**Trackless fillet welding carriage**

**Who needs it and why**
- We sell welding aids by catalogue to small steel fabricators and training schools. They weld long T-joints by hand and want even fillets without laying rails.
- The carriage runs on the base plate, follows the upright plate and carries the customer's own MIG torch.

**What it must do**
- Travel both ways at 0 to 900 mm/min, with at least 100 N of pull for dragging hoses.
- Carry up to 3 kg of swan-neck torch and hose, torch body 16 to 25 mm.
- Set the torch over a window 50 mm high and 50 mm deep, against 50 N.
- Set the work angle from 35 to 55 degrees, and lean the torch a little along the seam.
- Hold up the hose near the torch (10 N).
- Stop travel and arc with one switch.

**Handling**
- One person carries it: 9 kg at most without torch.
- It comes off the work with no more than 200 N of hand force, without tools.
- Stowed size within 300 mm along the seam, 300 mm across and 320 mm high.

**Surroundings**
- Spatter, grinding dust, and plate up to 70 °C under the carriage.
- Passes over spatter 4 mm high.

**Fits to**
- Our 24 V DC supply box, 22 W, whose lead ends in a three-pin GX20 plug.
- The welder's trigger lead, with a two-pin GX16 plug.

**Business**
- 1,200 a year.
- Works cost under €450.
- We have a general metalworking shop with sheet work, machining, welding and assembly. Regional suppliers do moulding, casting, forging, stamping, extrusion, gear cutting, heat treatment, plating and electronics.

**Design reasoning**

## What holds it to the plate

I reckon with 8 kg of carriage and 3 kg of torch and hose, which is 108 N on the wheels. If rubber on dusty plate grips with 0.4, a pull of 100 N needs 250 N on driven wheels. Ballast would have to add 14 kg, which the mass limit forbids. Magnets do it instead.

Four neodymium blocks of 60 x 16 x 8 mm sit under two steel yokes, 7 mm above the plate. I estimate 265 N from them, still to be tested. The total of 373 N then grips with about 149 N if all four wheels drive. One driven axle would have about half, 75 N, and would slip, so both axles are driven. The magnet grade is good to 150 °C, and the tyres are EPDM, for the hot plate.

## Where things sit

The torch hangs at mid-length, between two rollers 192 mm apart that touch the upright. Setting the leading roller about 3 mm shorter steers the carriage into the web. A notch in the deck and heat shield lets the torch through between the wheels. The slides stand at one end of the deck, and the control box at the other.

The gearmotor reaches 72.5 mm behind its flange. Laid along the seam, it would take the magnets' room and need a right-angle stage. It lies across the body between the axles, with its tail in a casing on the operator's side.

## Driving two axles from one pinion

The axles are 118 mm apart, and the pinion is 59 mm from each. Meshing directly with a 20 mm pinion, an axle gear would need a radius of about 49 mm, which is more than the wheel's 27 mm. So the 20-tooth pinion drives two idlers of 34 teeth, and each turns an axle gear of 36, all module 1. They are hobbed in brass, so they shed no steel near the magnets.

- Speed: 4200 / 427 / 1.8 x π x 54 = 927 mm/min.
- Torque: 3 N m x 1.8 x 0.92 gives 4.97 N m on the axles. I rate them at 4.9, or 181 N at the tread. Seals and rolling should leave about 155 N.

The C45 axles run in 6200 bearings. The back ones are pressed in and locate the axle; the front ones float by 0.4 mm. Sponge rings behind the wheels keep dust out. The gearing holds the carriage at rest, so there is no brake.

## Setting the torch by hand

Motorised slides would add two drives that the cost aim cannot carry, so both slides have M8 screws and hand wheels. One turn moves 1.25 mm. Each slide is a milled aluminium body with two 7 mm rods. One brass saddle is nut and bush for both, which saves a second nut block and the joint between them. A steel gib in each slide presses the saddle against its rods and takes up wear.

The angle joint comes after the slides, so height and reach stay square to the plate. A plain split clamp would let the torch drop when it is eased. A single-start worm with a lead angle of 4.8 degrees holds it instead.

Torch and hose give 3 N m (30 N at 100 mm), or 200 N on the 30-tooth wheel. The wheel has no throat, so worm and wheel touch at a point; both are hardened C45. A wing screw then presses a brass pad on the wheel's 24 mm drum with 1,500 N. With the reaction opposite and friction of 0.12, this holds 2 x 0.12 x 1,500 x 0.012 = 4.3 N m and stops the torch rocking in the backlash.

The torch lies in a vee under a hinged jaw. A phenolic sleeve insulates it from the carriage and also forms the lead-angle joint, 10 degrees each way.

## Getting it off again

Pulled straight up, the carriage resists with 265 + 108 = 373 N, far over the 200 N allowed. The end handle tips it instead. It acts about 181 mm from the far wheels, and the moments of magnets, carriage and torch come to about 22 N m, so some 120 N frees it. A release lever would be one more mechanism to pay for.

Users will still heave on the carrying grip, so its post must survive 380 N. At the grip's middle, 49 mm from the post's mid-plane, that is 18.6 N m. The 20 x 6 mm section is stressed most at the M6 hole for the hose arm: 18,600 / 84 mm³ gives about 221 MPa. S355 carries it, in the cold-forming grade S355MC because the foot is bent tightly.

The hose arm is held by wing nuts on friction washers, estimated at 4.5 N m. The hose asks 10 N x 0.208 m = 2.1 N m, and the arm's own weight adds a little.

## How 1,200 a year shapes the pieces

- **Deck:** one extruded 6063 section, sawn and milled. The legs' inner faces have stock, so they can be cut to fit the walls.
- **Walls, casing, slide bodies, worm box, saddle:** milled.
- **Yokes, slide base, swivel block, bracket, clamp and jaw, guide bars and heads:** milled steel.
- **Axles, hubs, pins, spacers, screws, rods, worm, guide rollers and sleeve:** turned. The worm wheel is turned, then hobbed. Tyres are moulded onto the hubs.
- **Shield, pocket, bottom cover, control box, panel, post, hose arm, guide channels, hoods, gibs and motor plate:** laser-cut, and bent where needed.
- **Hand wheels:** 3,600 alike, so zinc die casting pays.
- **End handle:** moulded glass-filled nylon. Its legs' inner faces lean 3 degrees so the mould halves can shut along them.
- **Grip:** bakelite moulded on its stud.
- **Hook arm:** investment cast steel, machined only in its bore.
- **Seals:** die-cut sponge.

Gearmotor, bearings, magnets, switches, sockets, display, knobs and fasteners are bought.

## Wires and the one stop switch

One board in the control box drives the motor and the trigger relay. The run switch cuts the rail that feeds both, so travel and arc stop together. Motor and encoder share a cable through a grommet in the deck. No two leads have the same plug, so none can be swapped. No carriage wiring crosses a moving joint.

## Building and servicing

The gear train is built on the back wall, and the axles and front wall follow. The deck drops onto four dowels and is screwed on. Casing, handle and yokes come next; the magnets are bonded in one by one, and the cover closes them in. Then come wheels, shield, control box, post, slides, hose arm and guide arms.

For service, the casing comes off with the rating plate still riveted on. With the torch holder slid off, four screws free the worm box and leave the slide whole.

## Check against the brief

- **Speed:** top speed not shown yet. 927 mm/min is only 3% over the 900 asked, so the motor's tolerance and its speed under load must be measured, both ways; steadiness at crawling speed to be tested.
- **Pull of 100 N:** to be tested; 155 N from the drive and 149 N from tyre grip are estimates.
- **Torch of 3 kg, 16 to 25 mm:** jaw range met, as the jaw stands 2 degrees open on 16 mm and 35 on 25; holding under load to be tested.
- **Window and work angle:** the 50 x 50 mm travel is met, 70 mm of room less 20 of saddle each way; its use at every angle is missed only in one corner. At 35 degrees a 25 mm torch in the highest, farthest corner aims 322 mm out from the centre line, and toe-in sets the trailing arm 1.5 mm longer still. Guide bars of 180 mm would hold the web no farther out than 209.5 mm. That would leave about three quarters of the window at 45 degrees, a third at 40, and at 35 only the lowest, foremost corner. The bars are therefore 295 mm long, and the rollers hold the web 108.5 to 324.5 mm out. The corner missed is the lowest, foremost one at 55 degrees: a 16 mm torch aims 104 mm out there, and the reach must be set about 6 mm farther. That stays open: the bars' slots must run 6 mm nearer the heads, which leaves 0.5 mm to the heat shield. Drawn right in, the bars stand 165 mm out on the operator's side. At 35 degrees the joint lies up to 271 mm ahead of the clamp, which is long for a swan neck and must be checked on customers' torches before release.
- **50 N on the slides:** to be tested; thread and washer ask about 0.1 N m at the hand wheel.
- **Lean along the seam:** met for 5 degrees; the stops allow 10, with limits. Beyond 5 degrees one way, the clamp knob touches the control box in the lowest, foremost corner. At full lean the other way, a swan neck may need rolling in the clamp to pass the post. Full lean in that corner needs a smaller knob or box.
- **Hose support:** to be tested.
- **One stop switch:** to be tested with a welder; the run switch feeds both motor and relay.
- **Mass:** met, 8 kg of the 9 allowed.
- **Hand force:** to be tested, about 120 N.
- **Stowed size:** met with the guide arms off, 255 x 154 x 273 mm. The arms are 334 mm long and come off by their wing screws, without tools. Leaned at 45 degrees beside the carriage they take (334 + 44) x 0.707 = 267 mm along and up, and 64 mm more across, 218 mm in all.
- **Spatter of 4 mm:** clearance met, 5 mm under the heat shield; a wheel climbing over it is to be tested.
- **Plate at 70 °C, dust and flying spatter:** to be tested.
- **Supply:** plugs met, by a three-pin GX20 and a two-pin GX16 socket; 0.9 A at 24 V is 22 W, to be tested.
- **Cost:** not costed; it must be worked out against the €450 before release. Hand-set slides, the shared saddle, like screws and hand wheels, and the missing release lever serve it.

Two points remain. The tilted holder clears the deck by only 0.8 mm at its lowest; tolerances and sag under the torch have yet to be added up, and the holder's lower edge must be cut back if they use that up. A straight machine torch meets the hose arm or grip at many settings; the layout favours swan necks.

design.py (build123d, millimetres) builds the pieces and their assembly, and ends with product, the parts list, where each made piece names the folder of its shop programs. Its other words: bodies: what moves as one, the first standing still; joins: how the copies of a body hold; joints: a tree, each at 0 in the pose drawn; stops: copies that meet at the end of a range; couples: gears, screws, belts and cables; rolls: how it runs on the floor; cables: drawn only; order: each copy with the way it comes from, and how far; show: about six seconds of the product at work; along: threaded on before the wire is fixed; carries: the load of its use; yearly: how many are made in a year; spec: the ratings, loads, sizes and flows of such a product; drives: what moves each axis; tools: tool points with their payload. Part 1 of 4:

FILE: design.py
"""HK-8SS trackless fillet welding carriage. X runs along the seam, +Y toward the upright plate, Z up."""

import functools
import math
from typing import NamedTuple

from build123d import *


# ---- Chassis
DECK_L, DECK_W, DECK_Z, DECK_T = 184, 120, 67, 7
LEG_T, LEG_THIN, LEG_Z, LEG_STEP_Z = 5.5, 3, 17, 35
END_X, EDGE_Y, ROOF_Z = DECK_L / 2, DECK_W / 2, DECK_Z - DECK_T
LEG_X, FOOT_X = END_X - LEG_T, END_X - LEG_THIN
NOTCH_X, NOTCH_Y, NOTCH_FLARE = 30, 32.5, 16  # the torch passes through this notch
WALL_Y, WALL_T, WALL_Z = 28, 10, 6.5
WALL_MID, WALL_OUT = WALL_Y + WALL_T / 2, WALL_Y + WALL_T
WALL_SCREW_Z = (41, 53)
DOWEL_X, DOWEL_D, DOWEL_L, DOWEL_OUT = 42, 4, 10, 3.5  # two dowels in each wall place it under the deck
COVER_T, COVER_SCREW_Z, COVER_TOP = 1, 12.5, 16.5  # leaves 5.5 over the plate
CASING_R, CASING_WALL, EAR_X, EAR_T, EAR_R = 17.5, 2, 26, 5.5, 3
CASING_SCREW = (-22, -51)
EAR_SCREW = (23, -46)  # driven from below, so that the casing comes off under the riveted rating plate
PLATE_AT, PLATE_L, PLATE_W, PLATE_T, RIVET_INSET = (53, -41.5), 72, 35, 0.8, 2.5
SHEET_T, SHIELD_T = 1, 1.5  # the pocket; the shield, which is stiff enough to have its edges broken in the tumbler
SHIELD_Z, SHIELD_GAP, SHIELD_SCREW_X, POCKET_Z, POCKET_LIP, POCKET_SLOPE = 5, 2, (-80, -56, 56, 80), 38.5, 12, 45  # the deck runs on past the back tyres
SHIELD_Y = EDGE_Y + SHIELD_GAP
HANDLE_Z, HANDLE_PITCH, HANDLE_L, HANDLE_H, HANDLE_W = 54, 96, 114, 36, 18
HANDLE_BAR, HANDLE_FOOT, HANDLE_FLOOR, HANDLE_POCKET, HANDLE_NOTCH = 11, 17, 3.5, 11.5, 16
HANDLE_SHUT_OFF = 3  # the legs' inner faces lean so many degrees, since the mould's halves shut along them

# ---- Travel drive: 4200 rpm / 427 / (36 / 20) x pi x 54 = 927 mm/min
AXLE_X, AXLE_Z, AXLE_D, AXLE_WAIST, AXLE_END = 59, 27, 10, 15, 60.5  # a 6200 asks for a shoulder of 14.2
WHEEL_D, WHEEL_W, HUB_D, HUB_DISH, TREAD_GROOVES = 54, 19, 43, 9, 44
RIM_GROOVE_D, RIM_GROOVES = 40, [(3, 6), (13, 16)]  # the tyre is moulded into these and into a knurl between them
BEARING_D, BEARING_W, BEARING_Y, BEARING_LIP_D = 30, 9, 27.5, 24  # 6200-2Z
BEARING_FLOAT = 0.4  # the back bearings locate the axles; the front ones slide this far in their seats
SPACER_D, GASKET_D, GASKET_T, GASKET_GAP = 15, 28, 4, 2.7  # sponge squeezed by a third
KEYS, KEY_L, PINION_KEY_L = {8: (2, 1.2, 1), 10: (3, 1.8, 1.4)}, 8, 14  # DIN 6885 A by shaft: width, depth in the shaft and in the hub
MODULE, BACKLASH, PINION_TEETH, IDLER_TEETH, GEAR_TEETH = 1, 0.1, 20, 34, 36
GEAR_Y, GEAR_W = 19, 8
MOTOR_Z, MOTOR_Y, MOTOR_SHAFT, MOTOR_PILOT, MOTOR_PCD = 34, 15.5, 8, 16, 26  # 32 mm planetary gearbox
MOTOR_PLATE_T, PINION_HUB, PINION_L, PINION_SCREW_AT, PINION_KEY_AT = 3, 16, 15.5, 12, 7.5  # the key drives; the set screw only keeps the pinion in line
IDLER_BORE, IDLER_W, SPIGOT_D, SPIGOT_L = 14, 9, 8, 2.5  # each pin's shoulder bears on 86 mm2 of the wall
YOKE_X, YOKE_W, YOKE_Z, YOKE_T, YOKE_SCREW_X, YOKE_RELIEF = 22, 43, 13.5, 19.5, (36, 82), 1.5
MAGNET, MAGNET_X, MAGNET_Y = (60, 16, 8), 55.5, (13.5, 33.5)  # four pull 265 N across their gap of 7
MAGNET_SEAT, MAGNET_SEAT_R, MAGNET_PLAY = 1.5, 2.1, 0.3  # each lies in a seat of its own, so that a pair cannot slide together
RUN, PLAY, TIGHT = 0.05, 0.2, 0.02  # a running fit, a piece that only passes, a seat for a bought bearing or dowel
WHEEL_Y = WALL_OUT + GASKET_GAP
NUT_Y = WHEEL_Y + WHEEL_W - HUB_DISH
SEAT_END = NUT_Y - 0.5
KEY_Y = (GEAR_Y + GEAR_W / 2 + 0.3, WHEEL_Y + 4.6)
YOKE_MID, YOKE_CHANNEL_Z = YOKE_Z + YOKE_T / 2, AXLE_Z - AXLE_WAIST / 2 - 0.7 - YOKE_Z
PINION_GAP, GEAR_GAP = MODULE * (PINION_TEETH + IDLER_TEETH) / 2, MODULE * (IDLER_TEETH + GEAR_TEETH) / 2
SPAN = math.hypot(AXLE_X, MOTOR_Z - AXLE_Z)
IDLER_RISE = math.acos((PINION_GAP**2 + SPAN**2 - GEAR_GAP**2) / (2 * PINION_GAP * SPAN)) - math.atan2(MOTOR_Z - AXLE_Z, AXLE_X)
IDLER_X, IDLER_Z = PINION_GAP * math.cos(IDLER_RISE), MOTOR_Z + PINION_GAP * math.sin(IDLER_RISE)

# ---- Guide arms
BAR_Z, BAR_T, BAR_H, BAR_FRONT, BAR_NOSE_R, BAR_SLOT = 27, 8, 14, -173, 1.5, 6.2
BAR_L, BAR_TRAVEL = 295, (-52, 164)  # long enough for a torch of 25 at 35 degrees, with both slides run out
BAR_SCREW_Y, BAR_SLEEVE = (-3, WALL_MID), 9
HEAD_W, HEAD_T, HEAD_H, HEAD_R, HEAD_SCREW_Z = 25, 8, 32, 1.5, 43
GUIDE_T, GUIDE_R, CHANNEL_Z, CHANNEL_H, CHANNEL_LEG, ROLLER_LIFT = 1.5, 1, 9, 43, 9, 15
HOOD_L, HOOD_Z, HOOD_H, HOOD_EAR, HOOD_EAR_DROP = 25, 20, 11, 7, 3  # its ears lap the channel
ROLLER_D, ROLLER_W, ROLLER_AT, ROLLER_BORE = 24, 9, 17, 10
BUSH_BORE, BUSH_L, BUSH_FLANGE_D, BUSH_FLANGE_T = 5.2, 6, 14, 1.5
CHANNEL_W = HEAD_W + 2 * (PLAY + GUIDE_T)
HOOD_W = CHANNEL_W + PLAY + 2 * GUIDE_T
BAR_X, HEAD_Y = END_X + BAR_T / 2, BAR_FRONT + BAR_L
HOOD_Y = HEAD_Y + HEAD_T + GUIDE_T
WEB_Y = HOOD_Y + ROLLER_AT + ROLLER_D / 2  # where the upright plate stands, with the arms as drawn

# ---- Post, grip and cable arm
POST_X, POST_Y, POST_T, POST_W, POST_BEND, POST_TOE, POST_TOE_R = -33, 2.5, 6, 20, 7.5, 24, 5
POST_GRADE = "S355MC to EN 10149-2"
POST_SCREW_X, GRIP_Z, PIVOT_Z = (-13.5, 17), 262, 220
GRIP_L, GRIP_D, GRIP_NECK, GRIP_SEAM, GRIP_STEP, GRIP_BORE = 90, 22, 18.5, 36, 0.5, 16
STUD_D, STUD_THREAD, STUD_IN, STUD_OUT, COLLAR_D, COLLAR_T = 12, 10, 55, 18, 17, 2  # the cap nut pulls the collar against the post
ARM_T, ARM_W, ARM_L, ARM_END, ARM_LEAN, ARM_SLOT, ARM_SLOT_W = 6, 16, 124, 9, 9.5, 98, 6.5
ARM_STUD_L, ARM_FLATS, ARM_WASHER_D, ARM_WASHER_T = 23, 4.6, 14, 2  # flats key the washer, so that the arm cannot unscrew its wing nut
ELBOW_SPACER_D, ELBOW_SPACER_L, ELBOW_BORE, BOSS_D, BOSS_L = 18, 6, 6.2, 20, 24
FRICTION_T = 1
BLADE_AT, BLADE_W, BLADE_T, BLADE_TOP, BLADE_SLOT, BLADE_SLOT_W = 18, 24, 5, 97, (21, 84), 8
HOOK_AT, HOOK_TILT, HOOK_WIRE, HOOK_BACK, HOOK_R, HOOK_TIP, HOOK_COLLAR = 80, 18, 3, 26, 12, 2, 5  # takes a hose of 20
POST_FACE = POST_X + POST_T
ARM_X = POST_FACE + FRICTION_T
SPACER_X = ARM_X + ARM_T + FRICTION_T
BOSS_X = SPACER_X + ELBOW_SPACER_L + FRICTION_T
ELBOW_Y, ELBOW_Z = POST_Y - ARM_L * math.sin(math.radians(ARM_LEAN)), PIVOT_Z - ARM_L * math.cos(math.radians(ARM_LEAN))

# ---- Control box
BOX_X, BOX_W, BOX_BACK, BOX_T, BOX_SIDE_T = -68, 62, 48, 1.5, 2
PANEL_Z, PANEL_SLOPE, PANEL_L, PANEL_W, PANEL_T = 117, 14, 109, 57, 2
GUARD_X, GUARD_Z, GUARD_R, RIM_H = 16.5, 154, 8, 9
FRAME_T, FRAME_WEB, FRAME_OPENING, FRAME_R = 2, 3, (11.5, 97.5), 8  # welded in all round, under the panel
SEAL_T, SEAL_GAP, SEAL_FRONT, SEAL_HOLE = 3, 2, 2, 4.5  # sponge, squeezed by a third when the panel meets its standoffs
PANEL_SCREWS = [(a, s) for s in (7.3, 102) for a in (-23.5, 23.5)]
TOGGLES, TOGGLE_THROW = [(-13, 24), (13, 24), (0, 47)], 13  # weld, run, direction
KNOB_AT, WINDOW_AT, WINDOW = (0, 69), (0, 87), (22, 11)
POWER_AT, POWER_HOLE, POWER_PCD = (-12, 85), 19, 25  # GX20 socket
TRIGGER_AT, TRIGGER_D, TRIGGER_HOLE = (16, 84), 16, 16.3  # GX16 socket, far enough from the side for a box spanner on its nut
BOX_SCREWS = [(BOX_X + a, y) for y in (-42, 12) for a in (-11, 21)]
GROMMET_AT, GROMMET_D = (-55, -21), 18  # the motor's plug passes this hole
BOARD_Y, BOARD_W, BOARD_L, BOARD_R, BOARD_T, STANDOFF_H = 14, 54, 62, 2, 1.6, 8
BOARD_HOLES = [(a, b) for b in (-25, 14.5) for a in (-23, 23)]
# No two leads have the same plug, so none can be swapped. VH takes the supply and the welder's voltage; XH and the smaller PH take the rest.
JST = {"VH": (3.96, 3.9, 8.5, 9.4, 16.5), "XH": (2.5, 4.9, 5.8, 7, 9.8), "PH": (2, 3.9, 4.5, 6, 8)}  # pitch, length beyond the pins, width, height, height when plugged
JST_AMPS, VH_PIN_Y, VH_HOLE = {"VH": 10, "XH": 3, "PH": 2}, 0.55, 1.7
PLUGS = {"power": ("VH", 2, (4.5, -25.3)), "trigger": ("VH", 3, (19.7, -12.5)),  # the trigger's middle pin is left out
         "run": ("XH", 2, (14.3, -26)), "direction": ("XH", 3, (-12.5, 26)), "display": ("XH", 4, (12, 26)), "motor": ("XH", 6, (-10, -26)),
         "weld": ("PH", 2, (-21, -16)), "speed": ("PH", 3, (-1, 26))}  # series, poles and place on the board
SHELL_W, BOARD_Z = BOX_W - 2 * BOX_SIDE_T, DECK_Z + STANDOFF_H
PANEL = Plane((BOX_X, -EDGE_Y, PANEL_Z), (1, 0, 0), (0, -math.sin(math.radians(PANEL_SLOPE)), math.cos(math.radians(PANEL_SLOPE))))

# ---- Slides
COLUMN_X, COLUMN_Y, COLUMN_Z, SLIDE_Z, CROSS_BACK = 95, 32, 90, 125, 57
BASE_T, BASE_X, BASE_Y, RING_R, LUG_W, LUG_L, LUG_SCREW, SLIT = 11, 58, (-13, 37), 15, 18, 24, 18.5, 1.5
BASE_SCREWS, BASE_SINK, BASE_SINK_D, BASE_EDGE = [(67.5, 28), (67.5, -5), (82.5, -5)], 5.2, 9.5, 1
PIVOT_D, PIVOT_COLLAR = 14, 16
BODY_L, BODY_W, BODY_OPEN, BODY_BACK, BODY_END, BODY_SIDE, BODY_FLOOR = 84, 46, 7, 9.5, 7, 4, 6.5
PAD_T, COLUMN_PAD, CROSS_PAD, CROSS_PAD_W, BODY_GAP = 3.5, 41, 48, 48, 2.5
PAD_BLEND, PAD_EDGE, BULGE_R, CAVITY_R = 2, 0.8, 8, 3.5  # the end wall bulges round the hand wheel's seat
ROD_D, ROD_Y, ROD_HEAD, ROD_PLAY, LEAD_D, LEAD_PITCH, LEAD_HOLE, JOURNAL_D = 7, 12, 6, 0.04, 8, 1.25, 8.3, 6
LEAD_WASHER = (6.2, 12, 1)  # hardened; each screw's shoulder turns on one, inside the head wall
BODY_HEAD = BODY_END - LEAD_WASHER[2]
SADDLE_L, SADDLE_W, SADDLE_DEPTH = 20, 33, 6  # 70 from foot wall to washer less 20 of saddle gives the stroke of 50
# In each slide a gib presses the saddle against both rods, so that the torch cannot rock across the seam. Its screws take up wear.
GIB_L, GIB_W, GIB_T, GIB_HOLE, GIB_SCREWS, GIB_PITCH, GIB_SCREW_L = 66, 12, 2, 2, 5, 14, 10
SADDLE_RISE = 9.5  # the reach nut stands over the height nut, so that the tilted holder clears the deck at the lower stop
HAND_D, HAND_RIB_D, HAND_NECK, HAND_NECK_H, HAND_RIM_H, HAND_H, HAND_RIBS = 36, 38.5, 16, 15, 9, 27.5, 8
HAND_LIFT = 2.2  # the wave washer stands 0.7 high, in the middle of its working range
HAND_STEP_AT, HAND_PIN_AT, HAND_SEAT, PIN_D = 4.5, 7, 17, 2.5
CROSS_X = COLUMN_X - 2 * BODY_OPEN - BODY_GAP
PAD_X, BASE_TOP = CROSS_X - BODY_BACK - PAD_T, DECK_Z + BASE_T

# ---- Work angle: sizes run from the worm wheel's axis
SWIVEL_Y, LID_T, CASE_T, CASE_H, CASE_FRONT, CASE_BACK, CASE_BOSS = 29, 8, 18, 41, 19, 33, (26, 2.5)
LID_FRONT, LID_BACK = 20, 35
CASE_POCKET_D, WORM_BORE, WORM_SEAT = 33, 14.5, 12
# Torch and hose (3 N m) put 200 N on the teeth. Worm and wheel are hardened there and run in grease, each on a thrust washer.
WORM_D, WORM_L, WORM_NECK, WHEEL_TEETH, WORM_WHEEL_W = 12, 16, 9, 30, 8  # the wheel is helical, without a throat
WORM_WASHER, SWIVEL_WASHER = (6.2, 12, 1), (14, 26, 1.5)
SWIVEL_D, SWIVEL_PLAY, SWIVEL_HUB, DRUM_D, END_PLAY = 14, 0.04, 27, 24, 0.1  # the wheel's drum runs in the lid
# A wing screw presses a brass pad on the drum with 1500 N. That holds 4 N m and takes out the backlash; it is eased to set the angle.
LOCK_PAD_D, LOCK_PAD_L, LOCK_L = 4.1, 9, 16
# Four screws pass from the torch's side through case and lid into the cross body, so the box comes off with the slide left whole.
PAD_SCREWS, PAD_SCREW_L, PAD_SCREW_SINK = [(u, n) for u in (-14.5, 11) for n in (-16, 16)], 30, (6, 2)
LID_DOWELS, LID_DOWEL_L, LID_DOWEL_IN = [(-8, -17.5), (16, 17.5)], 16, 5
LID_X = PAD_X - LID_T
WORM_X, WORM_GAP, WORM_LEAD = LID_X - CASE_T / 2, (WORM_D + MODULE * WHEEL_TEETH) / 2, math.pi * MODULE
WORM_HELIX = math.degrees(math.atan(MODULE / WORM_D))  # under 5 degrees, so it locks itself

# ---- Torch holder, for torches of 16 to 25
# Tilted 35 to 55 degrees, nothing of it hangs more than 48.7 under the worm wheel's axis, which stays 49.5 over the deck
BLOCK_X, BLOCK_T, BLOCK_FRONT, BLOCK_BACK, BLOCK_TOP, BLOCK_FOOT, BLOCK_SCREW = 21, 15.5, 17, 14, 11.5, 16, 11.5
BRACKET_SCREWS, BRACKET_T, BRACKET_TIP, BRACKET_CUT, BRACKET_BEVEL = (-5, 9), 9.5, -23, 3.5, 4.5
BRACKET_ARM_W, BRACKET_ARM_T, PINCH_AT = 26, 12, 12.5  # webs of 5 x 12 stay elastic with the pinch screw at 6 N m
BRACKET_WAIST = 28.5  # beyond its screws the bracket is cut back to pass the angle wheel
TORCH_X, CLAMP_AT, CLAMP_W, SLEEVE_D, STUB_D, SLEEVE_FLANGE, SLEEVE_SLIT = -1, 30, 22, 16, 12, 2, 1
CLAMP_H, VEE_Z, HINGE_AT, HINGE_R, EYE_AT, EYE_R = 16, 4, (19, 23), 6, (-18, 7.5), 7
JAW_FACE, JAW_BACK = ((-11, 20.5), (9.5, 25)), 35  # the jaw stands 2 degrees open on a torch of 16 and 35 on one of 25
STOP_AT, STOP_D, STOP_L, STOP_PLAY = 17, 5, 10, 3  # a pin in a wide hole leaves the lead angle 10 degrees each way
CLAMP_SLOT, CLAMP_PIN, BOLT_LEAN, BOLT_SEAT, BOLT_L, KNOB_H = 8, 6, 25, 20, 55, 34  # on a torch of 25 the knob still has 10 of thread
CLAMP_Y, CLAMP_Z = SWIVEL_Y + CLAMP_AT, SLIDE_Z - BLOCK_FOOT + SLEEVE_FLANGE

# ---- Holes
PITCH = {2.5: 0.45, 3: 0.5, 4: 0.7, 5: 0.8, 6: 1, 8: 1.25, 10: 1.5}
CLEAR = {3: 3.4, 4: 4.5, 5: 5.5, 6: 6.6, 10: 10.5}
SINK = {3: 6.8, 4: 9.1, 5: 11.3}  # ISO 10642 heads
CLINCH = {5: (6.4, 8.7, 2)}  # self-clinching nuts: hole, body and height
STANDOFF_D, LEAD_IN, CORNER = 4.2, 0.3, 4.5  # inside corners suit an 8 mm end mill
X, Y, Z, NEG_X, NEG_Y, NEG_Z = (1, 0, 0), (0, 1, 0), (0, 0, 1), (-1, 0, 0), (0, -1, 0), (0, 0, -1)
SIDES = (-1, 1)


class Holes(NamedTuple):
    """Like holes: their mouths, the way into the metal, and the size and depth of the bore or thread."""

    spots: list
    way: tuple
    d: float
    depth: float
    kind: str = "drill"  # or "ream" or "tap"
    blind: bool = False
    sink: float = 0

    @property
    def core(self):
        return {"drill": self.d, "ream": round(self.d - 0.2, 1), "tap": self.d - PITCH.get(self.d, 0)}[self.kind]

    @property
    def core_depth(self):
        return self.depth + {"drill": 0, "ream": 1, "tap": 2 * PITCH.get(self.d, 0)}[self.kind]

    @property
    def mouth(self):
        return self.sink or (self.d + 2 * LEAD_IN if self.kind != "drill" else 0)


def stand(at, way, across=None):
    """The place of a piece whose z points along way, and its x across."""
    return Location(Plane(at, across or (Y if abs(way[0]) == 1 else X), way))


def polar(r, degrees):
    return (r * math.cos(math.radians(degrees)), r * math.sin(math.radians(degrees)))


def outline(corners):
    """A sketch through corners (x, y), or (x, y, radius) where they are rounded."""
    with BuildSketch() as sketch:
        Polygon(*[c[:2] for c in corners], align=None)
        for x, y, radius in (c for c in corners if len(c) == 3):
            fillet(sketch.vertices().sort_by_distance((x, y, 0))[0], radius)
    return sketch.sketch


def both_sides(half):
    """Corners of a symmetric outline, from its right half."""
    return [*half, *[(-c[0], *c[1:]) for c in reversed(half)]]


def strip(path, t, radius):
    """Section of sheet t thick, bent along the mid-line path with that inside radius."""
    ways = [(Vector(b) - Vector(a)).normalized() for a, b in zip(path, path[1:])]
    sides = []
    for side in SIDES:
        corners = []
        for point, a, b in zip(path, [ways[0], *ways], [*ways, ways[-1]]):
            corner = Vector(point) + Vector(0, 0, side).cross(a + b) * (t / 2 / (1 + a.dot(b)))
            bend = a.cross(b).Z * side
            corners.append((corner.X, corner.Y, *([radius + t * (bend < 0)] if abs(bend) > 1e-6 else [])))
        sides.append(corners)
    return outline(sides[0] + sides[1][::-1])


def turn(profile, mode=Mode.ADD):
    """Revolves (radius, z) corners about Z."""
    revolve(Plane.XZ * outline(profile), Axis.Z, mode=mode)


def ring(bore, d, z0, z1, edge=LEAD_IN):
    """Profile of a ring with its four edges broken."""
    a, b = bore / 2, d / 2
    return [(a + edge, z0), (b - edge, z0), (b, z0 + edge), (b, z1 - edge), (b - edge, z1), (a + edge, z1), (a, z1 - edge), (a, z0 + edge)]


def rod(d, z0, z1, mode=Mode.ADD):
    with Locations((0, 0, (z0 + z1) / 2)):
        Cylinder(d / 2, z1 - z0, mode=mode)


def block(x, y, z, mode=Mode.ADD):
    """A box between the limits x, y and z."""
    with Locations((sum(x) / 2, sum(y) / 2, sum(z) / 2)):
        Box(*(abs(b - a) for a, b in (x, y, z)), mode=mode)


def undercut(d, z0, z1, before, after):
    """Corners of a groove of diameter d, from a radius before it to one after it."""
    return [(before, z0), (d / 2, z0), (d / 2, z1), (after, z1)]


def drill(groups):
    for holes in groups:
        r, core = holes.d / 2, holes.core / 2
        mouth = [(holes.mouth / 2, 0), (r, holes.mouth / 2 - r)] if holes.mouth else [(r, 0)]
        pilot = [(core, holes.depth), (core, holes.core_depth)] if holes.kind != "drill" else []
        floor = [*pilot, (0, holes.core_depth + core * math.tan(math.radians(20)))] if holes.blind else [(0, holes.depth)]
        with BuildPart(mode=Mode.PRIVATE) as cutter:
            turn([(0, 0), *mouth, (r, holes.depth), *floor])
        with Locations([stand(spot, holes.way) for spot in holes.spots]):
            add(cutter.part, mode=Mode.SUBTRACT)


def gear_outline(teeth):
    """20 degree involute teeth, the first on +X."""
    pitch, angle = MODULE * teeth / 2, math.radians(20)
    base, tip, root = pitch * math.cos(angle), pitch + MODULE, pitch - 1.25 * MODULE
    involute = lambda a: math.tan(a) - a
    half = lambda r: math.degrees((math.pi * MODULE / 2 - BACKLASH) / (2 * pitch) + involute(angle) - involute(math.acos(min(base / r, 1))))
    with BuildSketch() as sketch:
        with BuildLine():
            for k in range(teeth):
                at = 360 * k / teeth
                for side in SIDES:
                    Line(polar(root, at + side * half(base)), polar(base, at + side * half(base)))
                    ThreePointArc([polar(r, at + side * half(r)) for r in (base, pitch, tip)])
                Line(polar(tip, at - half(tip)), polar(tip, at + half(tip)))
                Line(polar(root, at + half(base)), polar(root, at + 360 / teeth - half(base)))
        make_face()
    return sketch.sketch


# ================================================================ Chassis
def deck_section(stock=0):
    """The legs' inner faces are milled to slip over the walls, so the extrusion has stock on them."""
    leg, foot = LEG_X + RUN - stock, FOOT_X + RUN - stock
    inside = [(leg, ROOF_Z, stock), (leg, LEG_STEP_Z, stock), (foot, LEG_STEP_Z, stock), (foot, LEG_Z, stock)]
    return outline(both_sides([*[corner if stock else corner[:2] for corner in inside], (END_X, LEG_Z, 1), (END_X, DECK_Z, 2.5)]))


RIVETS = [(a * (PLATE_L / 2 - RIVET_INSET), b * (PLATE_W / 2 - RIVET_INSET)) for a in SIDES for b in SIDES]
SHIELD_SCREWS = [(x, DECK_Z - DECK_T / 2) for x in SHIELD_SCREW_X]
on_deck = lambda spots: [(x, y, DECK_Z) for x, y in spots]
DECK_TOP_HOLES = [
    Holes(on_deck([CASING_SCREW]), NEG_Z, CLEAR[3], DECK_T, sink=SINK[3]),
    Holes(on_deck([EAR_SCREW]), NEG_Z, 3, DECK_T, "tap"),
    Holes(on_deck([(PLATE_AT[0] + a, PLATE_AT[1] + b) for a, b in RIVETS]), NEG_Z, 1.9, 5, blind=True),
    Holes(on_deck([GROMMET_AT]), NEG_Z, GROMMET_D, DECK_T),
    Holes(on_deck(BOX_SCREWS), NEG_Z, 4, DECK_T, "tap"),
    Holes(on_deck(BASE_SCREWS), NEG_Z, 5, DECK_T, "tap"),
    Holes(on_deck([(x, POST_Y) for x in POST_SCREW_X]), NEG_Z, 6, DECK_T, "tap"),
]
DECK_SIDE_HOLES = [
    *[Holes([(s * END_X, y * WALL_MID, z) for y in SIDES for z in WALL_SCREW_Z], (-s, 0, 0), CLEAR[4], LEG_T, sink=SINK[4]) for s in SIDES],
    *[Holes([(s * END_X, y, BAR_Z) for y in BAR_SCREW_Y], (-s, 0, 0), CLEAR[6], LEG_THIN) for s in SIDES],
    Holes([(END_X, y * HANDLE_PITCH / 2, HANDLE_Z) for y in SIDES], NEG_X, CLINCH[5][0], LEG_T),
    Holes([(x, SHIELD_Y, z) for x, z in SHIELD_SCREWS], NEG_Y, 3, 8, "tap", True),
]
DOWELS = [(s * DOWEL_X, t * WALL_MID) for t in SIDES for s in SIDES]
DECK_DOWEL_HOLES = [Holes([(x, y, ROOF_Z) for x, y in DOWELS], Z, DOWEL_D + RUN, DOWEL_OUT + 0.5, "ream", True)]


def make_deck():
    with BuildPart() as deck:
        with BuildSketch(Plane.XZ.offset(-SHIELD_Y)):
            add(deck_section())
        extrude(amount=DECK_W + SHIELD_GAP)
        with BuildSketch(Plane.XY.offset(ROOF_Z)):
            add(outline(both_sides([(NOTCH_X, NOTCH_Y, CORNER), (NOTCH_X, SHIELD_Y - NOTCH_FLARE), (NOTCH_X + 2 * NOTCH_FLARE, SHIELD_Y + NOTCH_FLARE)])))
        extrude(amount=DECK_T, mode=Mode.SUBTRACT)
        drill(DECK_TOP_HOLES + DECK_SIDE_HOLES + DECK_DOWEL_HOLES)
    return deck.part


# A wall lies with its inner face on z = 0; its y is the height over the plate.
BEARING_SEAT = BEARING_Y + BEARING_W - WALL_Y
FIXED_SEAT, FLOATING_SEAT = (BEARING_D - TIGHT, BEARING_SEAT), (BEARING_D + TIGHT, BEARING_SEAT + BEARING_FLOAT)  # bore and depth
AXLES, IDLERS = [(s * AXLE_X, AXLE_Z) for s in SIDES], [(s * IDLER_X, IDLER_Z) for s in SIDES]
WALL_END_HOLES = [
    *[Holes([(s * LEG_X, z, -WALL_T / 2) for z in WALL_SCREW_Z], (-s, 0, 0), 4, 12, "tap", True) for s in SIDES],
    *[Holes([(s * FOOT_X, COVER_SCREW_Z, -WALL_T / 2)], (-s, 0, 0), 3, 8, "tap", True) for s in SIDES],
]
WALL_DOWEL_HOLES = [Holes([(s * DOWEL_X, ROOF_Z, -WALL_T / 2) for s in SIDES], NEG_Y, DOWEL_D - TIGHT, DOWEL_L - DOWEL_OUT, "ream", True)]
FRONT_WALL_HOLES = [Holes([(s * x, YOKE_MID, -WALL_T) for s in SIDES for x in YOKE_SCREW_X], Z, CLEAR[5], WALL_T, sink=SINK[5])]
PINION_ROOM, SPIGOT_SEAT = (PINION_HUB + 4, WALL_T - 2.5), SPIGOT_L + 0.5
BACK_WALL_HOLES = [Holes([(x, y, -SPIGOT_SEAT) for x, y in IDLERS], NEG_Z, 5, WALL_T - SPIGOT_SEAT, "tap")]
BACK_WALL_END_HOLES = [Holes([(s * FOOT_X, BAR_Z, -WALL_T / 2)], (-s, 0, 0), 6, 10.5, "tap", True) for s in SIDES]


def side_wall(bore, depth):
    with BuildSketch() as side:
        add(outline(both_sides([(FOOT_X, WALL_Z, 2), (FOOT_X, LEG_STEP_Z - 4.5), (LEG_X, LEG_STEP_Z - 2, CORNER), (LEG_X, ROOF_Z, 2)])))
    extrude(side.sketch, -WALL_T)
    with Locations(AXLES):
        CounterBoreHole(BEARING_LIP_D / 2, bore / 2, depth, WALL_T)
        CounterSinkHole(BEARING_LIP_D / 2, BEARING_D / 2 + LEAD_IN, LEAD_IN + 3, 90)
    drill(WALL_END_HOLES + WALL_DOWEL_HOLES)


def make_front_wall():
    with BuildPart() as wall:
        side_wall(*FLOATING_SEAT)
        with BuildSketch():
            with Locations((0, ROOF_Z)):
                SlotCenterToCenter(2 * (ROOF_Z - MOTOR_Z), 2 * (CASING_R - CASING_WALL), rotation=90)  # motor and its cable
        extrude(amount=-WALL_T, mode=Mode.SUBTRACT)
        drill(FRONT_WALL_HOLES)
    return wall.part


def make_back_wall():
    with BuildPart() as wall:
        side_wall(*FIXED_SEAT)
        with Locations((0, MOTOR_Z)):
            Hole(PINION_ROOM[0] / 2, PINION_ROOM[1])
        with Locations(IDLERS):
            CounterSinkHole(SPIGOT_D / 2, SPIGOT_D / 2 + LEAD_IN, SPIGOT_SEAT, 90)
        drill(BACK_WALL_HOLES + BACK_WALL_END_HOLES)
    return wall.part


CASING_L, CASING_TOP = EDGE_Y - WALL_OUT, ROOF_Z - MOTOR_Z
on_ear = lambda x, y: [(-x, CASING_TOP, y + WALL_OUT)]
CASING_HOLES = [Holes(on_ear(*CASING_SCREW), NEG_Y, 3, EAR_T, "tap"), Holes(on_ear(*EAR_SCREW), NEG_Y, CLEAR[3], EAR_T)]


def make_motor_casing():
    """Open end on z = 0, about the motor's axis."""
    with BuildPart() as casing:
        with BuildSketch():
            Circle(CASING_R)
            add(outline(both_sides([(CASING_R, 0), (CASING_R, CASING_TOP - EAR_T, EAR_R), (EAR_X, CASING_TOP - EAR_T, 0.5), (EAR_X, CASING_TOP)])))
        extrude(amount=-CASING_L)
        with BuildSketch():
            with Locations((0, CASING_TOP)):
                SlotCenterToCenter(2 * CASING_TOP, 2 * (CASING_R - CASING_WALL), rotation=90)
        extrude(amount=CASING_WALL - CASING_L, mode=Mode.SUBTRACT)
        drill(CASING_HOLES)
    return casing.part


COVER_PATH = both_sides([(FOOT_X + COVER_T / 2, COVER_TOP), (FOOT_X + COVER_T / 2, WALL_Z - COVER_T / 2)])


def make_bottom_cover():
    with BuildPart() as cover:
        with BuildSketch(Plane.XZ):
            add(strip(COVER_PATH, COVER_T, COVER_T))
        extrude(amount=WALL_OUT, both=True)
        with BuildSketch(Plane.YZ):
            with Locations([(s * WALL_MID, COVER_SCREW_Z) for s in SIDES]):
                Circle(CLEAR[3] / 2)
        extrude(amount=END_X, both=True, mode=Mode.SUBTRACT)
    return cover.part


def make_heat_shield():
    edge, sill = END_X - 0.5, POCKET_Z - 1
    with BuildPart() as shield:
        with BuildSketch():
            add(outline(both_sides([(edge, SHIELD_Z, 15), (edge, DECK_Z, 2), (NOTCH_X + NOTCH_FLARE, DECK_Z), (NOTCH_X, DECK_Z - 10), (NOTCH_X, sill, 1)])))
            with Locations(SHIELD_SCREWS):
                Circle(CLEAR[3] / 2, mode=Mode.SUBTRACT)
        extrude(amount=SHIELD_T)
    return shield.part


POCKET_L, POCKET_X = (DECK_Z - POCKET_Z) / math.sin(math.radians(POCKET_SLOPE)), NOTCH_X - 0.5
CHEEK = [(5, 0), (5, 4), (POCKET_L / 2, POCKET_L / 2 - 1), (POCKET_L - 7, 6), (POCKET_L - 7, 0)]  # along the slope, and over it
POCKET_FLOOR_X = POCKET_X - 4.5
CHEEK_PATH = both_sides([(POCKET_X - SHEET_T / 2, POCKET_L), (POCKET_X - SHEET_T / 2, -SHEET_T / 2)])[::-1]
LIP_PATH = [(-POCKET_LIP * math.cos(math.radians(POCKET_SLOPE)), -POCKET_LIP * math.sin(math.radians(POCKET_SLOPE)) - SHEET_T / 2), (0, -SHEET_T / 2), (POCKET_L, -SHEET_T / 2)]


def make_shield_pocket():
    """Sloping floor on z = 0 with y up the slope, a lip for the spot welds and two cheeks."""
    with BuildPart() as pocket:
        with BuildSketch(Plane.XZ):
            add(strip(CHEEK_PATH, SHEET_T, SHEET_T))
        extrude(amount=-POCKET_L)
        with BuildSketch(Plane.YZ):
            add(outline([*CHEEK[1:-1], (CHEEK[-1][0], -SHEET_T), (CHEEK[0][0], -SHEET_T)]))
        extrude(amount=NOTCH_X, both=True, mode=Mode.INTERSECT)
        with BuildSketch(Plane.YZ):
            add(strip(LIP_PATH, SHEET_T, SHEET_T))
        extrude(amount=POCKET_FLOOR_X, both=True)
    return pocket.part


def make_rating_plate():
    with BuildPart() as plate:
        with BuildSketch():
            RectangleRounded(PLATE_L, PLATE_W, 2)
            with Locations(RIVETS):
                Circle(1.1, mode=Mode.SUBTRACT)
        extrude(amount=PLATE_T)
    return plate.part


def handle_envelope():
    """The end handle's outside, feet on z = 0, drafted one degree toward its bar."""
    lean = HANDLE_H * math.tan(math.radians(1))
    with BuildPart() as envelope:
        with BuildSketch(Plane.XZ):
            add(outline(both_sides([(HANDLE_L / 2, 0), (HANDLE_L / 2 - lean, HANDLE_H, 18)])))
        extrude(amount=HANDLE_W, both=True)
        with BuildSketch(Plane.YZ):
            add(outline(both_sides([(HANDLE_W / 2, 0), (HANDLE_W / 2 - lean, HANDLE_H)])))
        extrude(amount=HANDLE_L, both=True, mode=Mode.INTERSECT)
    return envelope.part


HAND_ROOM_H, HAND_ROOM_R, HAND_ROOM_FOOT = HANDLE_H - HANDLE_BAR, 4, HANDLE_L / 2 - HANDLE_FOOT
HAND_ROOM_TOP = HAND_ROOM_FOOT - HAND_ROOM_H * math.tan(math.radians(HANDLE_SHUT_OFF))


def handle_window(reach):
    """The room for the hand between the legs, reaching so far to each side."""
    with BuildPart(mode=Mode.PRIVATE) as window:
        with BuildSketch(Plane.XZ):
            add(outline(both_sides([(HAND_ROOM_FOOT, 0), (HAND_ROOM_TOP, HAND_ROOM_H, HAND_ROOM_R)])))
        extrude(amount=reach, both=True)
    return window.part


def make_end_handle():
    with BuildPart() as handle:
        add(handle_envelope())
        add(handle_window(HANDLE_W), mode=Mode.SUBTRACT)
        with BuildSketch(Plane.XY.offset(HAND_ROOM_H - HAND_ROOM_R)):  # grooves between the ribs of the bar
            with GridLocations(0, 4.6, 1, 3):
                Rectangle(2 * HAND_ROOM_TOP - 0.2, 2.8)
        extrude(amount=HANDLE_BAR + 1, taper=1.5, mode=Mode.SUBTRACT)
        for floor, reach in ((HANDLE_FLOOR, 0), (HANDLE_NOTCH, HANDLE_FOOT)):  # screw pockets, open to the side higher up
            side = HANDLE_POCKET + (floor - HANDLE_FLOOR) * 2 * math.tan(math.radians(1))
            with BuildSketch(Plane.XY.offset(floor)):
                with Locations([(s * (HANDLE_PITCH + reach) / 2, 0) for s in SIDES]):
                    RectangleRounded(side + reach, side, (side - HANDLE_POCKET) / 2 + 1)
            extrude(amount=HANDLE_H, taper=-1, mode=Mode.SUBTRACT)
        with Locations([(s * HANDLE_PITCH / 2, 0, HANDLE_FLOOR / 2) for s in SIDES]):
            Cone(CLEAR[5] / 2, CLEAR[5] / 2 + 0.1, HANDLE_FLOOR, mode=Mode.SUBTRACT)
    return handle.part


# ================================================================ Travel drive
def axle_end(shoulder):
    """From the waist to the tip: bearing and wheel seat, relief, M6."""
    seat, r = SEAT_END, AXLE_D / 2
    return [(AXLE_WAIST / 2, shoulder - LEAD_IN), (AXLE_WAIST / 2 - LEAD_IN, shoulder), (r, shoulder), (r, seat - 0.5), (r - 0.5, seat),
            (2.3, seat), (2.3, seat + 2), (3, seat + 2), (3, AXLE_END - 0.7), (2.3, AXLE_END), (0, AXLE_END)]


AXLE_PROFILE = [*[(r, -z) for r, z in reversed(axle_end(BEARING_Y))], *axle_end(GEAR_Y)]
KEY_SEATS = (-KEY_Y[1], *KEY_Y)


def make_axle():
    with BuildPart() as axle:
        turn(AXLE_PROFILE)
        with Locations([(0, 0, z) for z in KEY_SEATS]):
            add(make_key(AXLE_D, KEY_L), mode=Mode.SUBTRACT)
    return axle.part


def keyway(bore, length):
    width, _, depth = KEYS[bore]
    block((0, bore / 2 + depth), (-width / 2, width / 2), (0, length), Mode.SUBTRACT)


def gear_blank(teeth, width, bore, hub=0, length=0):
    """Profile of a turned blank, with a hub on its upper face."""
    tip, r, top = MODULE * (teeth + 2) / 2, bore / 2, length or width
    boss = [(hub / 2, width), (hub / 2, top - LEAD_IN), (hub / 2 - LEAD_IN, top)] if hub else []
    return [(r + LEAD_IN, 0), (tip, 0), (tip, width), *boss, (r + LEAD_IN, top), (r, top - LEAD_IN), (r, LEAD_IN)]


def cut_teeth(teeth):
    extrude(gear_outline(teeth), 20, mode=Mode.INTERSECT)


AXLE_GEAR_PROFILE = gear_blank(GEAR_TEETH, GEAR_W, AXLE_D, 15, BEARING_Y - GEAR_Y)
IDLER_PROFILE = gear_blank(IDLER_TEETH, IDLER_W, IDLER_BORE)
PINION_PROFILE = gear_blank(PINION_TEETH, GEAR_W, MOTOR_SHAFT, PINION_HUB, PINION_L)
PINION_HOLES = [Holes([(-PINION_HUB / 2, 0, PINION_SCREW_AT)], X, 4, PINION_HUB / 2 - 3, "tap")]


def make_axle_gear():
    with BuildPart() as gear:
        turn(AXLE_GEAR_PROFILE)
        cut_teeth(GEAR_TEETH)
        keyway(AXLE_D, BEARING_Y - GEAR_Y)
    return gear.part


def make_idler():
    with BuildPart() as gear:
        turn(IDLER_PROFILE)
        cut_teeth(IDLER_TEETH)
    return gear.part


def make_pinion():
    with BuildPart() as gear:
        turn(PINION_PROFILE)
        cut_teeth(PINION_TEETH)
        keyway(MOTOR_SHAFT, PINION_L)
        drill(PINION_HOLES)
    return gear.part


IDLER_PIN_L = WALL_Y - MOTOR_Y - MOTOR_PLATE_T
SPIGOT_FIT = SPIGOT_D - 0.03
_spigot, _journal = SPIGOT_FIT / 2, (IDLER_BORE - RUN) / 2
IDLER_PIN_PROFILE = [(CLEAR[5] / 2, -SPIGOT_L), (_spigot - LEAD_IN, -SPIGOT_L), (_spigot, LEAD_IN - SPIGOT_L), (_spigot, 0), (_journal - 0.2, 0), (_journal, 0.2),
                     (_journal, IDLER_PIN_L - 0.2), (_journal - 0.2, IDLER_PIN_L), (_spigot, IDLER_PIN_L), (_spigot, IDLER_PIN_L + SPIGOT_L - LEAD_IN),
                     (_spigot - LEAD_IN, IDLER_PIN_L + SPIGOT_L), (CLEAR[5] / 2, IDLER_PIN_L + SPIGOT_L)]


def make_idler_pin():
    with BuildPart() as pin:
        turn(IDLER_PIN_PROFILE)
    return pin.part


MOTOR_SCREWS = [polar(MOTOR_PCD / 2, 45 + 90 * k) for k in range(4)]
MOTOR_PLATE_PINS = [(s * IDLER_X, MOTOR_Z - IDLER_Z) for s in SIDES]
MOTOR_PLATE_HOLES = [
    Holes([(0, 0, 0)], Z, MOTOR_PILOT, MOTOR_PLATE_T, "ream"),
    Holes([(x, y, 0) for x, y in MOTOR_PLATE_PINS], Z, SPIGOT_D, MOTOR_PLATE_T, "ream"),
]
MOTOR_SCREW_HOLES = [Holes([(x, y, MOTOR_PLATE_T) for x, y in MOTOR_SCREWS], NEG_Z, CLEAR[3], MOTOR_PLATE_T, sink=SINK[3])]


def make_motor_plate():
    with BuildPart() as plate:
        with BuildSketch():
            RectangleRounded(2 * IDLER_X + 16, 32, 6)
        extrude(amount=MOTOR_PLATE_T)
        drill(MOTOR_PLATE_HOLES + MOTOR_SCREW_HOLES)
    return plate.part


SPACER_PROFILE = ring(AXLE_D + RUN, SPACER_D, 0, WHEEL_Y - BEARING_Y - BEARING_W)
HUB_SEAT = WHEEL_W - HUB_DISH
HUB_RIM = [(HUB_D / 2, 0), *[c for groove in RIM_GROOVES for c in undercut(RIM_GROOVE_D, *groove, HUB_D / 2, HUB_D / 2)], (HUB_D / 2, WHEEL_W)]
HUB_PROFILE = [(AXLE_D / 2 + LEAD_IN, 0), *HUB_RIM, (HUB_D / 2 - 1.5, WHEEL_W), (11, HUB_SEAT),
               (AXLE_D / 2 + LEAD_IN, HUB_SEAT), (AXLE_D / 2, HUB_SEAT - LEAD_IN), (AXLE_D / 2, LEAD_IN)]


def make_wheel_spacer():
    with BuildPart() as spacer:
        turn(SPACER_PROFILE)
    return spacer.part


def make_axle_gasket():
    with BuildPart() as gasket:
        with BuildSketch():
            Circle(GASKET_D / 2)
            Circle(SPACER_D / 2, mode=Mode.SUBTRACT)
        extrude(amount=GASKET_T)
    return gasket.part


def make_hub():
    with BuildPart() as hub:
        turn(HUB_PROFILE)
        keyway(AXLE_D, HUB_SEAT)
    return hub.part


def make_tyre():
    with BuildPart() as tyre:
        turn([(WHEEL_D / 2, 0, 0.6), (WHEEL_D / 2, WHEEL_W, 0.6), *reversed(HUB_RIM)])
        with BuildSketch():
            with PolarLocations(WHEEL_D / 2, TREAD_GROOVES):
                Rectangle(2, 1.2)
        extrude(amount=WHEEL_W, mode=Mode.SUBTRACT)
    return tyre.part


def yoke_holes(side):
    return [Holes([(side * x, 0, YOKE_T / 2) for x in YOKE_SCREW_X], Y, 5, 12, "tap", True),
            Holes([(side * FOOT_X, BAR_SCREW_Y[0] + WALL_Y, BAR_Z - YOKE_Z)], (-side, 0, 0), 6, 12, "tap", True)]


def make_right_yoke():
    """Carries two magnets of opposite poles under it, and takes the guide bar's front screw."""
    with BuildPart() as yoke:
        left, right = AXLE_X - BEARING_D / 2 - 1, AXLE_X + BEARING_D / 2 + 1
        with BuildSketch():  # relieved where the bearing stands out of the wall
            add(outline([(YOKE_X, 0), (left - 2, 0), (left + 2, YOKE_RELIEF, 6), (right - 2, YOKE_RELIEF, 6), (right + 2, 0), (FOOT_X, 0), (FOOT_X, YOKE_W), (YOKE_X, YOKE_W)]))
        extrude(amount=YOKE_T)
        block((AXLE_X - AXLE_WAIST / 2 - 1, AXLE_X + AXLE_WAIST / 2 + 1), (0, YOKE_W), (YOKE_CHANNEL_Z, YOKE_T), Mode.SUBTRACT)
        with BuildSketch():
            with Locations([(MAGNET_X, y) for y in MAGNET_Y]):
                RectangleRounded(MAGNET[0] + MAGNET_PLAY + 2 * MAGNET_SEAT_R, MAGNET[1] + MAGNET_PLAY, MAGNET_SEAT_R)
        extrude(amount=MAGNET_SEAT, mode=Mode.SUBTRACT)
        drill(yoke_holes(1))
    return yoke.part


def make_left_yoke():
    with BuildPart() as yoke:
        add(make_right_yoke())
        mirror(about=Plane.YZ, mode=Mode.REPLACE)
    return yoke.part


# ================================================================ Guide arms
def make_guide_bar():
    """Lies along x from its front end."""
    first, last = BAR_SCREW_Y[0] - BAR_TRAVEL[1] - BAR_FRONT, BAR_SCREW_Y[1] - BAR_TRAVEL[0] - BAR_FRONT
    with BuildPart() as bar:
        with BuildSketch():
            add(outline([(0, -BAR_H / 2, BAR_NOSE_R), (BAR_L, -BAR_H / 2), (BAR_L, BAR_H / 2), (0, BAR_H / 2, BAR_NOSE_R)]))
            with Locations(((first + last) / 2, 0)):
                SlotOverall(last - first + 6, BAR_SLOT, mode=Mode.SUBTRACT)
        extrude(amount=BAR_T / 2, both=True)
    return bar.part


HEAD_FOOT = BAR_Z - BAR_H / 2 - 3
HEAD_HOLES = [Holes([(0, HEAD_T, HEAD_SCREW_Z - HEAD_FOOT)], NEG_Y, 5, HEAD_T, "tap")]

def make_guide_head():
    with BuildPart() as head:
        with BuildSketch():
            with Locations((0, HEAD_T / 2)):
                RectangleRounded(HEAD_W, HEAD_T, HEAD_R)
        extrude(amount=HEAD_H)
        drill(HEAD_HOLES)
    return head.part


CHANNEL_PATH = both_sides([((CHANNEL_W - GUIDE_T) / 2, GUIDE_T - CHANNEL_LEG), ((CHANNEL_W - GUIDE_T) / 2, GUIDE_T / 2)])
HOOD_PATH = both_sides([((HOOD_W - GUIDE_T) / 2, -HOOD_H), ((HOOD_W - GUIDE_T) / 2, -GUIDE_T / 2)])
CHANNEL_SLOT_AT, CHANNEL_SLOT_L = HEAD_SCREW_Z - ROLLER_LIFT / 2 - CHANNEL_Z, ROLLER_LIFT + CLEAR[5]


def make_guide_channel():
    with BuildPart() as channel:
        extrude(strip(CHANNEL_PATH, GUIDE_T, GUIDE_R), CHANNEL_H)
        with BuildSketch(Plane.XZ):
            with Locations((0, CHANNEL_SLOT_AT)):
                SlotOverall(CHANNEL_SLOT_L, CLEAR[5], rotation=90)
        extrude(amount=-GUIDE_T, mode=Mode.SUBTRACT)
    return channel.part


def make_roller_hood():
    with BuildPart() as hood:
        with BuildSketch(Plane.XZ):
            add(strip(HOOD_PATH, GUIDE_T, GUIDE_R))
        extrude(amount=-HOOD_L)
        for s in SIDES:
            block((s * (HOOD_W / 2 - GUIDE_T), s * HOOD_W / 2), (-HOOD_EAR, 0), (-HOOD_H, -HOOD_EAR_DROP))
        with Locations((0, ROLLER_AT)):
            Hole(CLEAR[5] / 2, GUIDE_T)
    return hood.part


ROLLER_SINK, _recess, _bush = ROLLER_W - BUSH_L + 2 * PLAY, BUSH_FLANGE_D / 2 + 0.5, (ROLLER_BORE - RUN) / 2
ROLLER_PROFILE = [(_recess, 0), (ROLLER_D / 2 - 1, 0), (ROLLER_D / 2, 1), (ROLLER_D / 2, ROLLER_W - 1), (ROLLER_D / 2 - 1, ROLLER_W),
                  (ROLLER_BORE / 2 + LEAD_IN, ROLLER_W), (ROLLER_BORE / 2, ROLLER_W - LEAD_IN), (ROLLER_BORE / 2, ROLLER_SINK), (_recess, ROLLER_SINK)]
BUSH_PROFILE = [(BUSH_BORE / 2, -BUSH_FLANGE_T), (BUSH_FLANGE_D / 2, -BUSH_FLANGE_T), (BUSH_FLANGE_D / 2, 0), (_bush, 0), (_bush, BUSH_L - LEAD_IN), (_bush - LEAD_IN, BUSH_L), (BUSH_BORE / 2, BUSH_L)]
BUSH_Z = HOOD_Z - GUIDE_T - BUSH_L


def make_roller_bush():
    """The roller's journal: the screw clamps its end against the hood, and its flange carries the roller."""
    with BuildPart() as bush:
        turn(BUSH_PROFILE)
    return bush.part


def make_guide_roller():
    with BuildPart() as roller:
        turn(ROLLER_PROFILE)
    return roller.part


# ================================================================ Post, grip and cable arm
POST_H, POST_FOOT = GRIP_Z - DECK_Z, POST_TOE - POST_X
POST_PATH = [(POST_FOOT, POST_T / 2), (POST_T / 2, POST_T / 2), (POST_T / 2, POST_H + POST_W / 2)]
POST_HOLES = [Holes([(x - POST_X, 0, POST_T) for x in POST_SCREW_X], NEG_Z, CLEAR[6], POST_T),
              Holes([(POST_T, 0, PIVOT_Z - DECK_Z)], NEG_X, 6, POST_T, "tap")]


def make_post():
    with BuildPart() as post:
        with BuildSketch(Plane.XZ):
            add(strip(POST_PATH, POST_T, POST_BEND))
        extrude(amount=POST_W / 2, both=True)
        with BuildSketch(Plane.YZ):
            SlotCenterToCenter(2 * POST_H, POST_W, rotation=90)
            with Locations((0, POST_H)):
                Circle(CLEAR[10] / 2, mode=Mode.SUBTRACT)
        extrude(amount=POST_FOOT, mode=Mode.INTERSECT)
        fillet(post.edges().filter_by(Axis.Z).group_by(Axis.X)[-1], POST_TOE_R)
        drill(POST_HOLES)
    return post.part


# The stud's collar stands on z = 0, its knurled end up inside the grip. Its shank is plain where it enters the post.
STUD_RELIEF, STUD_GROOVE = (7.8, -7.5, -4.5), (9, STUD_IN - 14, STUD_IN - 11)
GRIP_STUD_PROFILE = [(0, -STUD_OUT), (STUD_THREAD / 2 - 1, -STUD_OUT), (STUD_THREAD / 2, 1 - STUD_OUT), *undercut(*STUD_RELIEF, STUD_THREAD / 2, STUD_THREAD / 2), (STUD_THREAD / 2, 0),
                     (COLLAR_D / 2 - LEAD_IN, 0), (COLLAR_D / 2, LEAD_IN), (COLLAR_D / 2, COLLAR_T), (STUD_D / 2 + 1, COLLAR_T), (STUD_D / 2, COLLAR_T + 1),
                     *undercut(*STUD_GROOVE, STUD_D / 2, STUD_D / 2), (STUD_D / 2, STUD_IN - 0.5), (STUD_D / 2 - 0.5, STUD_IN), (0, STUD_IN)]


def make_grip_stud():
    with BuildPart() as stud:
        turn(GRIP_STUD_PROFILE)
    return stud.part


def make_grip():
    with BuildPart() as grip:
        turn([(0, COLLAR_T), (GRIP_NECK / 2, COLLAR_T, 0.5), (GRIP_D / 2 - GRIP_STEP, GRIP_SEAM), (GRIP_D / 2, GRIP_SEAM), (GRIP_D / 2 - 0.5, GRIP_L, 1.2),
              (GRIP_BORE / 2, GRIP_L, 0.5), (GRIP_BORE / 2 - 0.6, STUD_IN + 5, 2), (0, STUD_IN + 5)])
        add(make_grip_stud(), mode=Mode.SUBTRACT)
    return grip.part


ARM_HOLES = [Holes([(ARM_L, 0, ARM_T)], NEG_Z, 6, ARM_T, "tap")]


def make_cable_arm():
    """Lies along x from the wing nut on the post to the elbow."""
    with BuildPart() as arm:
        with BuildSketch():
            with Locations((ARM_L / 2, 0)):
                RectangleRounded(ARM_L + 2 * ARM_END, ARM_W, 4)
            with Locations((ARM_SLOT / 2, 0)):
                SlotOverall(ARM_SLOT + 6, ARM_SLOT_W, mode=Mode.SUBTRACT)
        extrude(amount=ARM_T)
        drill(ARM_HOLES)
    return arm.part


ARM_STUD_PROFILE = [(0, 0), (2.3, 0), (3, 0.7), (3, ARM_STUD_L - 0.7), (2.3, ARM_STUD_L), (0, ARM_STUD_L)]
ARM_FLATS_FROM = POST_T + FRICTION_T + ARM_T - 0.5


def make_arm_stud():
    """M6 all along; its round end is locked in the post."""
    with BuildPart() as stud:
        turn(ARM_STUD_PROFILE)
        for s in SIDES:
            block((-3, 3), (s * ARM_FLATS / 2, s * 3), (ARM_FLATS_FROM, ARM_STUD_L), Mode.SUBTRACT)
    return stud.part


def make_arm_washer():
    with BuildPart() as washer:
        rod(ARM_WASHER_D, 0, ARM_WASHER_T)
        with BuildSketch():
            Circle((6 + PLAY) / 2)
            Rectangle(ARM_WASHER_D, ARM_FLATS + PLAY, mode=Mode.INTERSECT)
        extrude(amount=ARM_WASHER_T, mode=Mode.SUBTRACT)
    return washer.part


ELBOW_SPACER_PROFILE = ring(ELBOW_BORE, ELBOW_SPACER_D, 0, ELBOW_SPACER_L, 0.5)


def make_elbow_spacer():
    with BuildPart() as spacer:
        turn(ELBOW_SPACER_PROFILE)
    return spacer.part


HOOK_ARM_HOLES = [Holes([(0, 0, 0)], X, ELBOW_BORE, BOSS_L, sink=7)]


def hook_arm_section():
    """Boss and blade as one keyhole, seen along the boss."""
    with BuildSketch() as keyhole:
        Circle(BOSS_D / 2)
        Rectangle(BLADE_TOP, BLADE_T, align=(Align.MIN, Align.CENTER))
        fillet(keyhole.vertices().filter_by(lambda v: 0 < v.X < BOSS_D / 2), 2)
    return keyhole.sketch


def hook_arm_casting():
    """Boss along x, blade along y."""
    left, right, root = BLADE_AT - BLADE_W / 2, BLADE_AT + BLADE_W / 2, BOSS_D / 2 + 2.5
    with BuildPart() as arm:
        with BuildSketch(Plane.YZ):
            add(hook_arm_section())
        extrude(amount=right)
        with BuildSketch():
            add(outline([(0, -BOSS_D), (BOSS_L, -BOSS_D), (BOSS_L, root, 3), (right, root + 7, 3), (right, BLADE_TOP - BLADE_W / 2), (left, BLADE_TOP - BLADE_W / 2), (left, root, 2.6), (0, root)]))
            with Locations((BLADE_AT, BLADE_TOP - BLADE_W / 2)):
                Circle(BLADE_W / 2)
            with Locations((BLADE_AT, sum(BLADE_SLOT) / 2)):
                SlotOverall(BLADE_SLOT[1] - BLADE_SLOT[0] + BLADE_SLOT_W, BLADE_SLOT_W, rotation=90, mode=Mode.SUBTRACT)
        extrude(amount=BOSS_D, both=True, mode=Mode.INTERSECT)
    return arm.part


def make_hook_arm():
    with BuildPart() as arm:
        add(hook_arm_casting())
        drill(HOOK_ARM_HOLES)
    return arm.part


HOOK_STUD_L, HOOK_RELIEF = 17, (4.6, -6.5, -4.5)
HOOK_STUD_PROFILE = [(0, -HOOK_STUD_L), (2.3, -HOOK_STUD_L), (3, 0.7 - HOOK_STUD_L), *undercut(*HOOK_RELIEF, 3, BLADE_SLOT_W / 2 - 0.4), (BLADE_SLOT_W / 2 - 0.1, -4.2), (BLADE_SLOT_W / 2 - 0.1, 0),
                     (6.7, 0), (7, 0.3), (7, HOOK_COLLAR - 0.5), (6.5, HOOK_COLLAR), (0, HOOK_COLLAR)]


def make_hook_stud():
    with BuildPart() as stud:
        turn(HOOK_STUD_PROFILE)
    return stud.part


def make_hook():
    """An open loop for the torch hose; its back lies on the x axis."""
    x = HOOK_BACK / 2
    with BuildPart() as hook:
        with BuildLine() as path:
            Line((x - HOOK_TIP, 2 * HOOK_R), (x, 2 * HOOK_R))
            ThreePointArc((x, 2 * HOOK_R), (x + HOOK_R, HOOK_R), (x, 0))
            Line((x, 0), (-x, 0))
            ThreePointArc((-x, 0), (-x - HOOK_R, HOOK_R), (-x, 2 * HOOK_R))
            Line((-x, 2 * HOOK_R), (HOOK_TIP - x, 2 * HOOK_R))
        with BuildSketch(Plane((x - HOOK_TIP, 2 * HOOK_R, 0), z_dir=X)):
            Circle(HOOK_WIRE / 2)
        sweep(path=path.wire())
    return hook.part


# ================================================================ Control box
def slope_at(y, depth=0):
    """Where the plane that far under the panel crosses y."""
    return (y, PANEL_Z + (y + EDGE_Y) * math.tan(math.radians(PANEL_SLOPE)) - depth / math.cos(math.radians(PANEL_SLOPE)))


def up_slope(y, depth):
    """How far up the panel's slope the plane that far under it crosses y."""
    return PANEL.to_local_coords(Vector(BOX_X, *slope_at(y, depth))).Y


_front, _back, _floor = BOX_T / 2 - EDGE_Y, BOX_BACK - BOX_T / 2, DECK_Z + BOX_T / 2
FRONT_TOP, SHOULDER_Z = PANEL_Z - PLAY, slope_at(BOX_BACK - BOX_T)[1]
SHELL_PATH = [(_front, FRONT_TOP), (_front, _floor), (_back, _floor), (_back, SHOULDER_Z)]
POWER_SCREWS = [(POWER_AT[0] + a, POWER_AT[1] + b) for a, b in (polar(POWER_PCD / 2, 90 + 120 * k) for k in range(3))]
STANDOFFS = [(a, BOARD_Y + b) for a, b in BOARD_HOLES]
FLOOR_HOLES = [(CLEAR[4], [(x - BOX_X, y) for x, y in BOX_SCREWS]), (GROMMET_D, [(GROMMET_AT[0] - BOX_X, GROMMET_AT[1])]), (STANDOFF_D, STANDOFFS)]
FRONT_HOLES = [(POWER_HOLE, [POWER_AT]), (TRIGGER_HOLE, [TRIGGER_AT]), (1.7, POWER_SCREWS)]
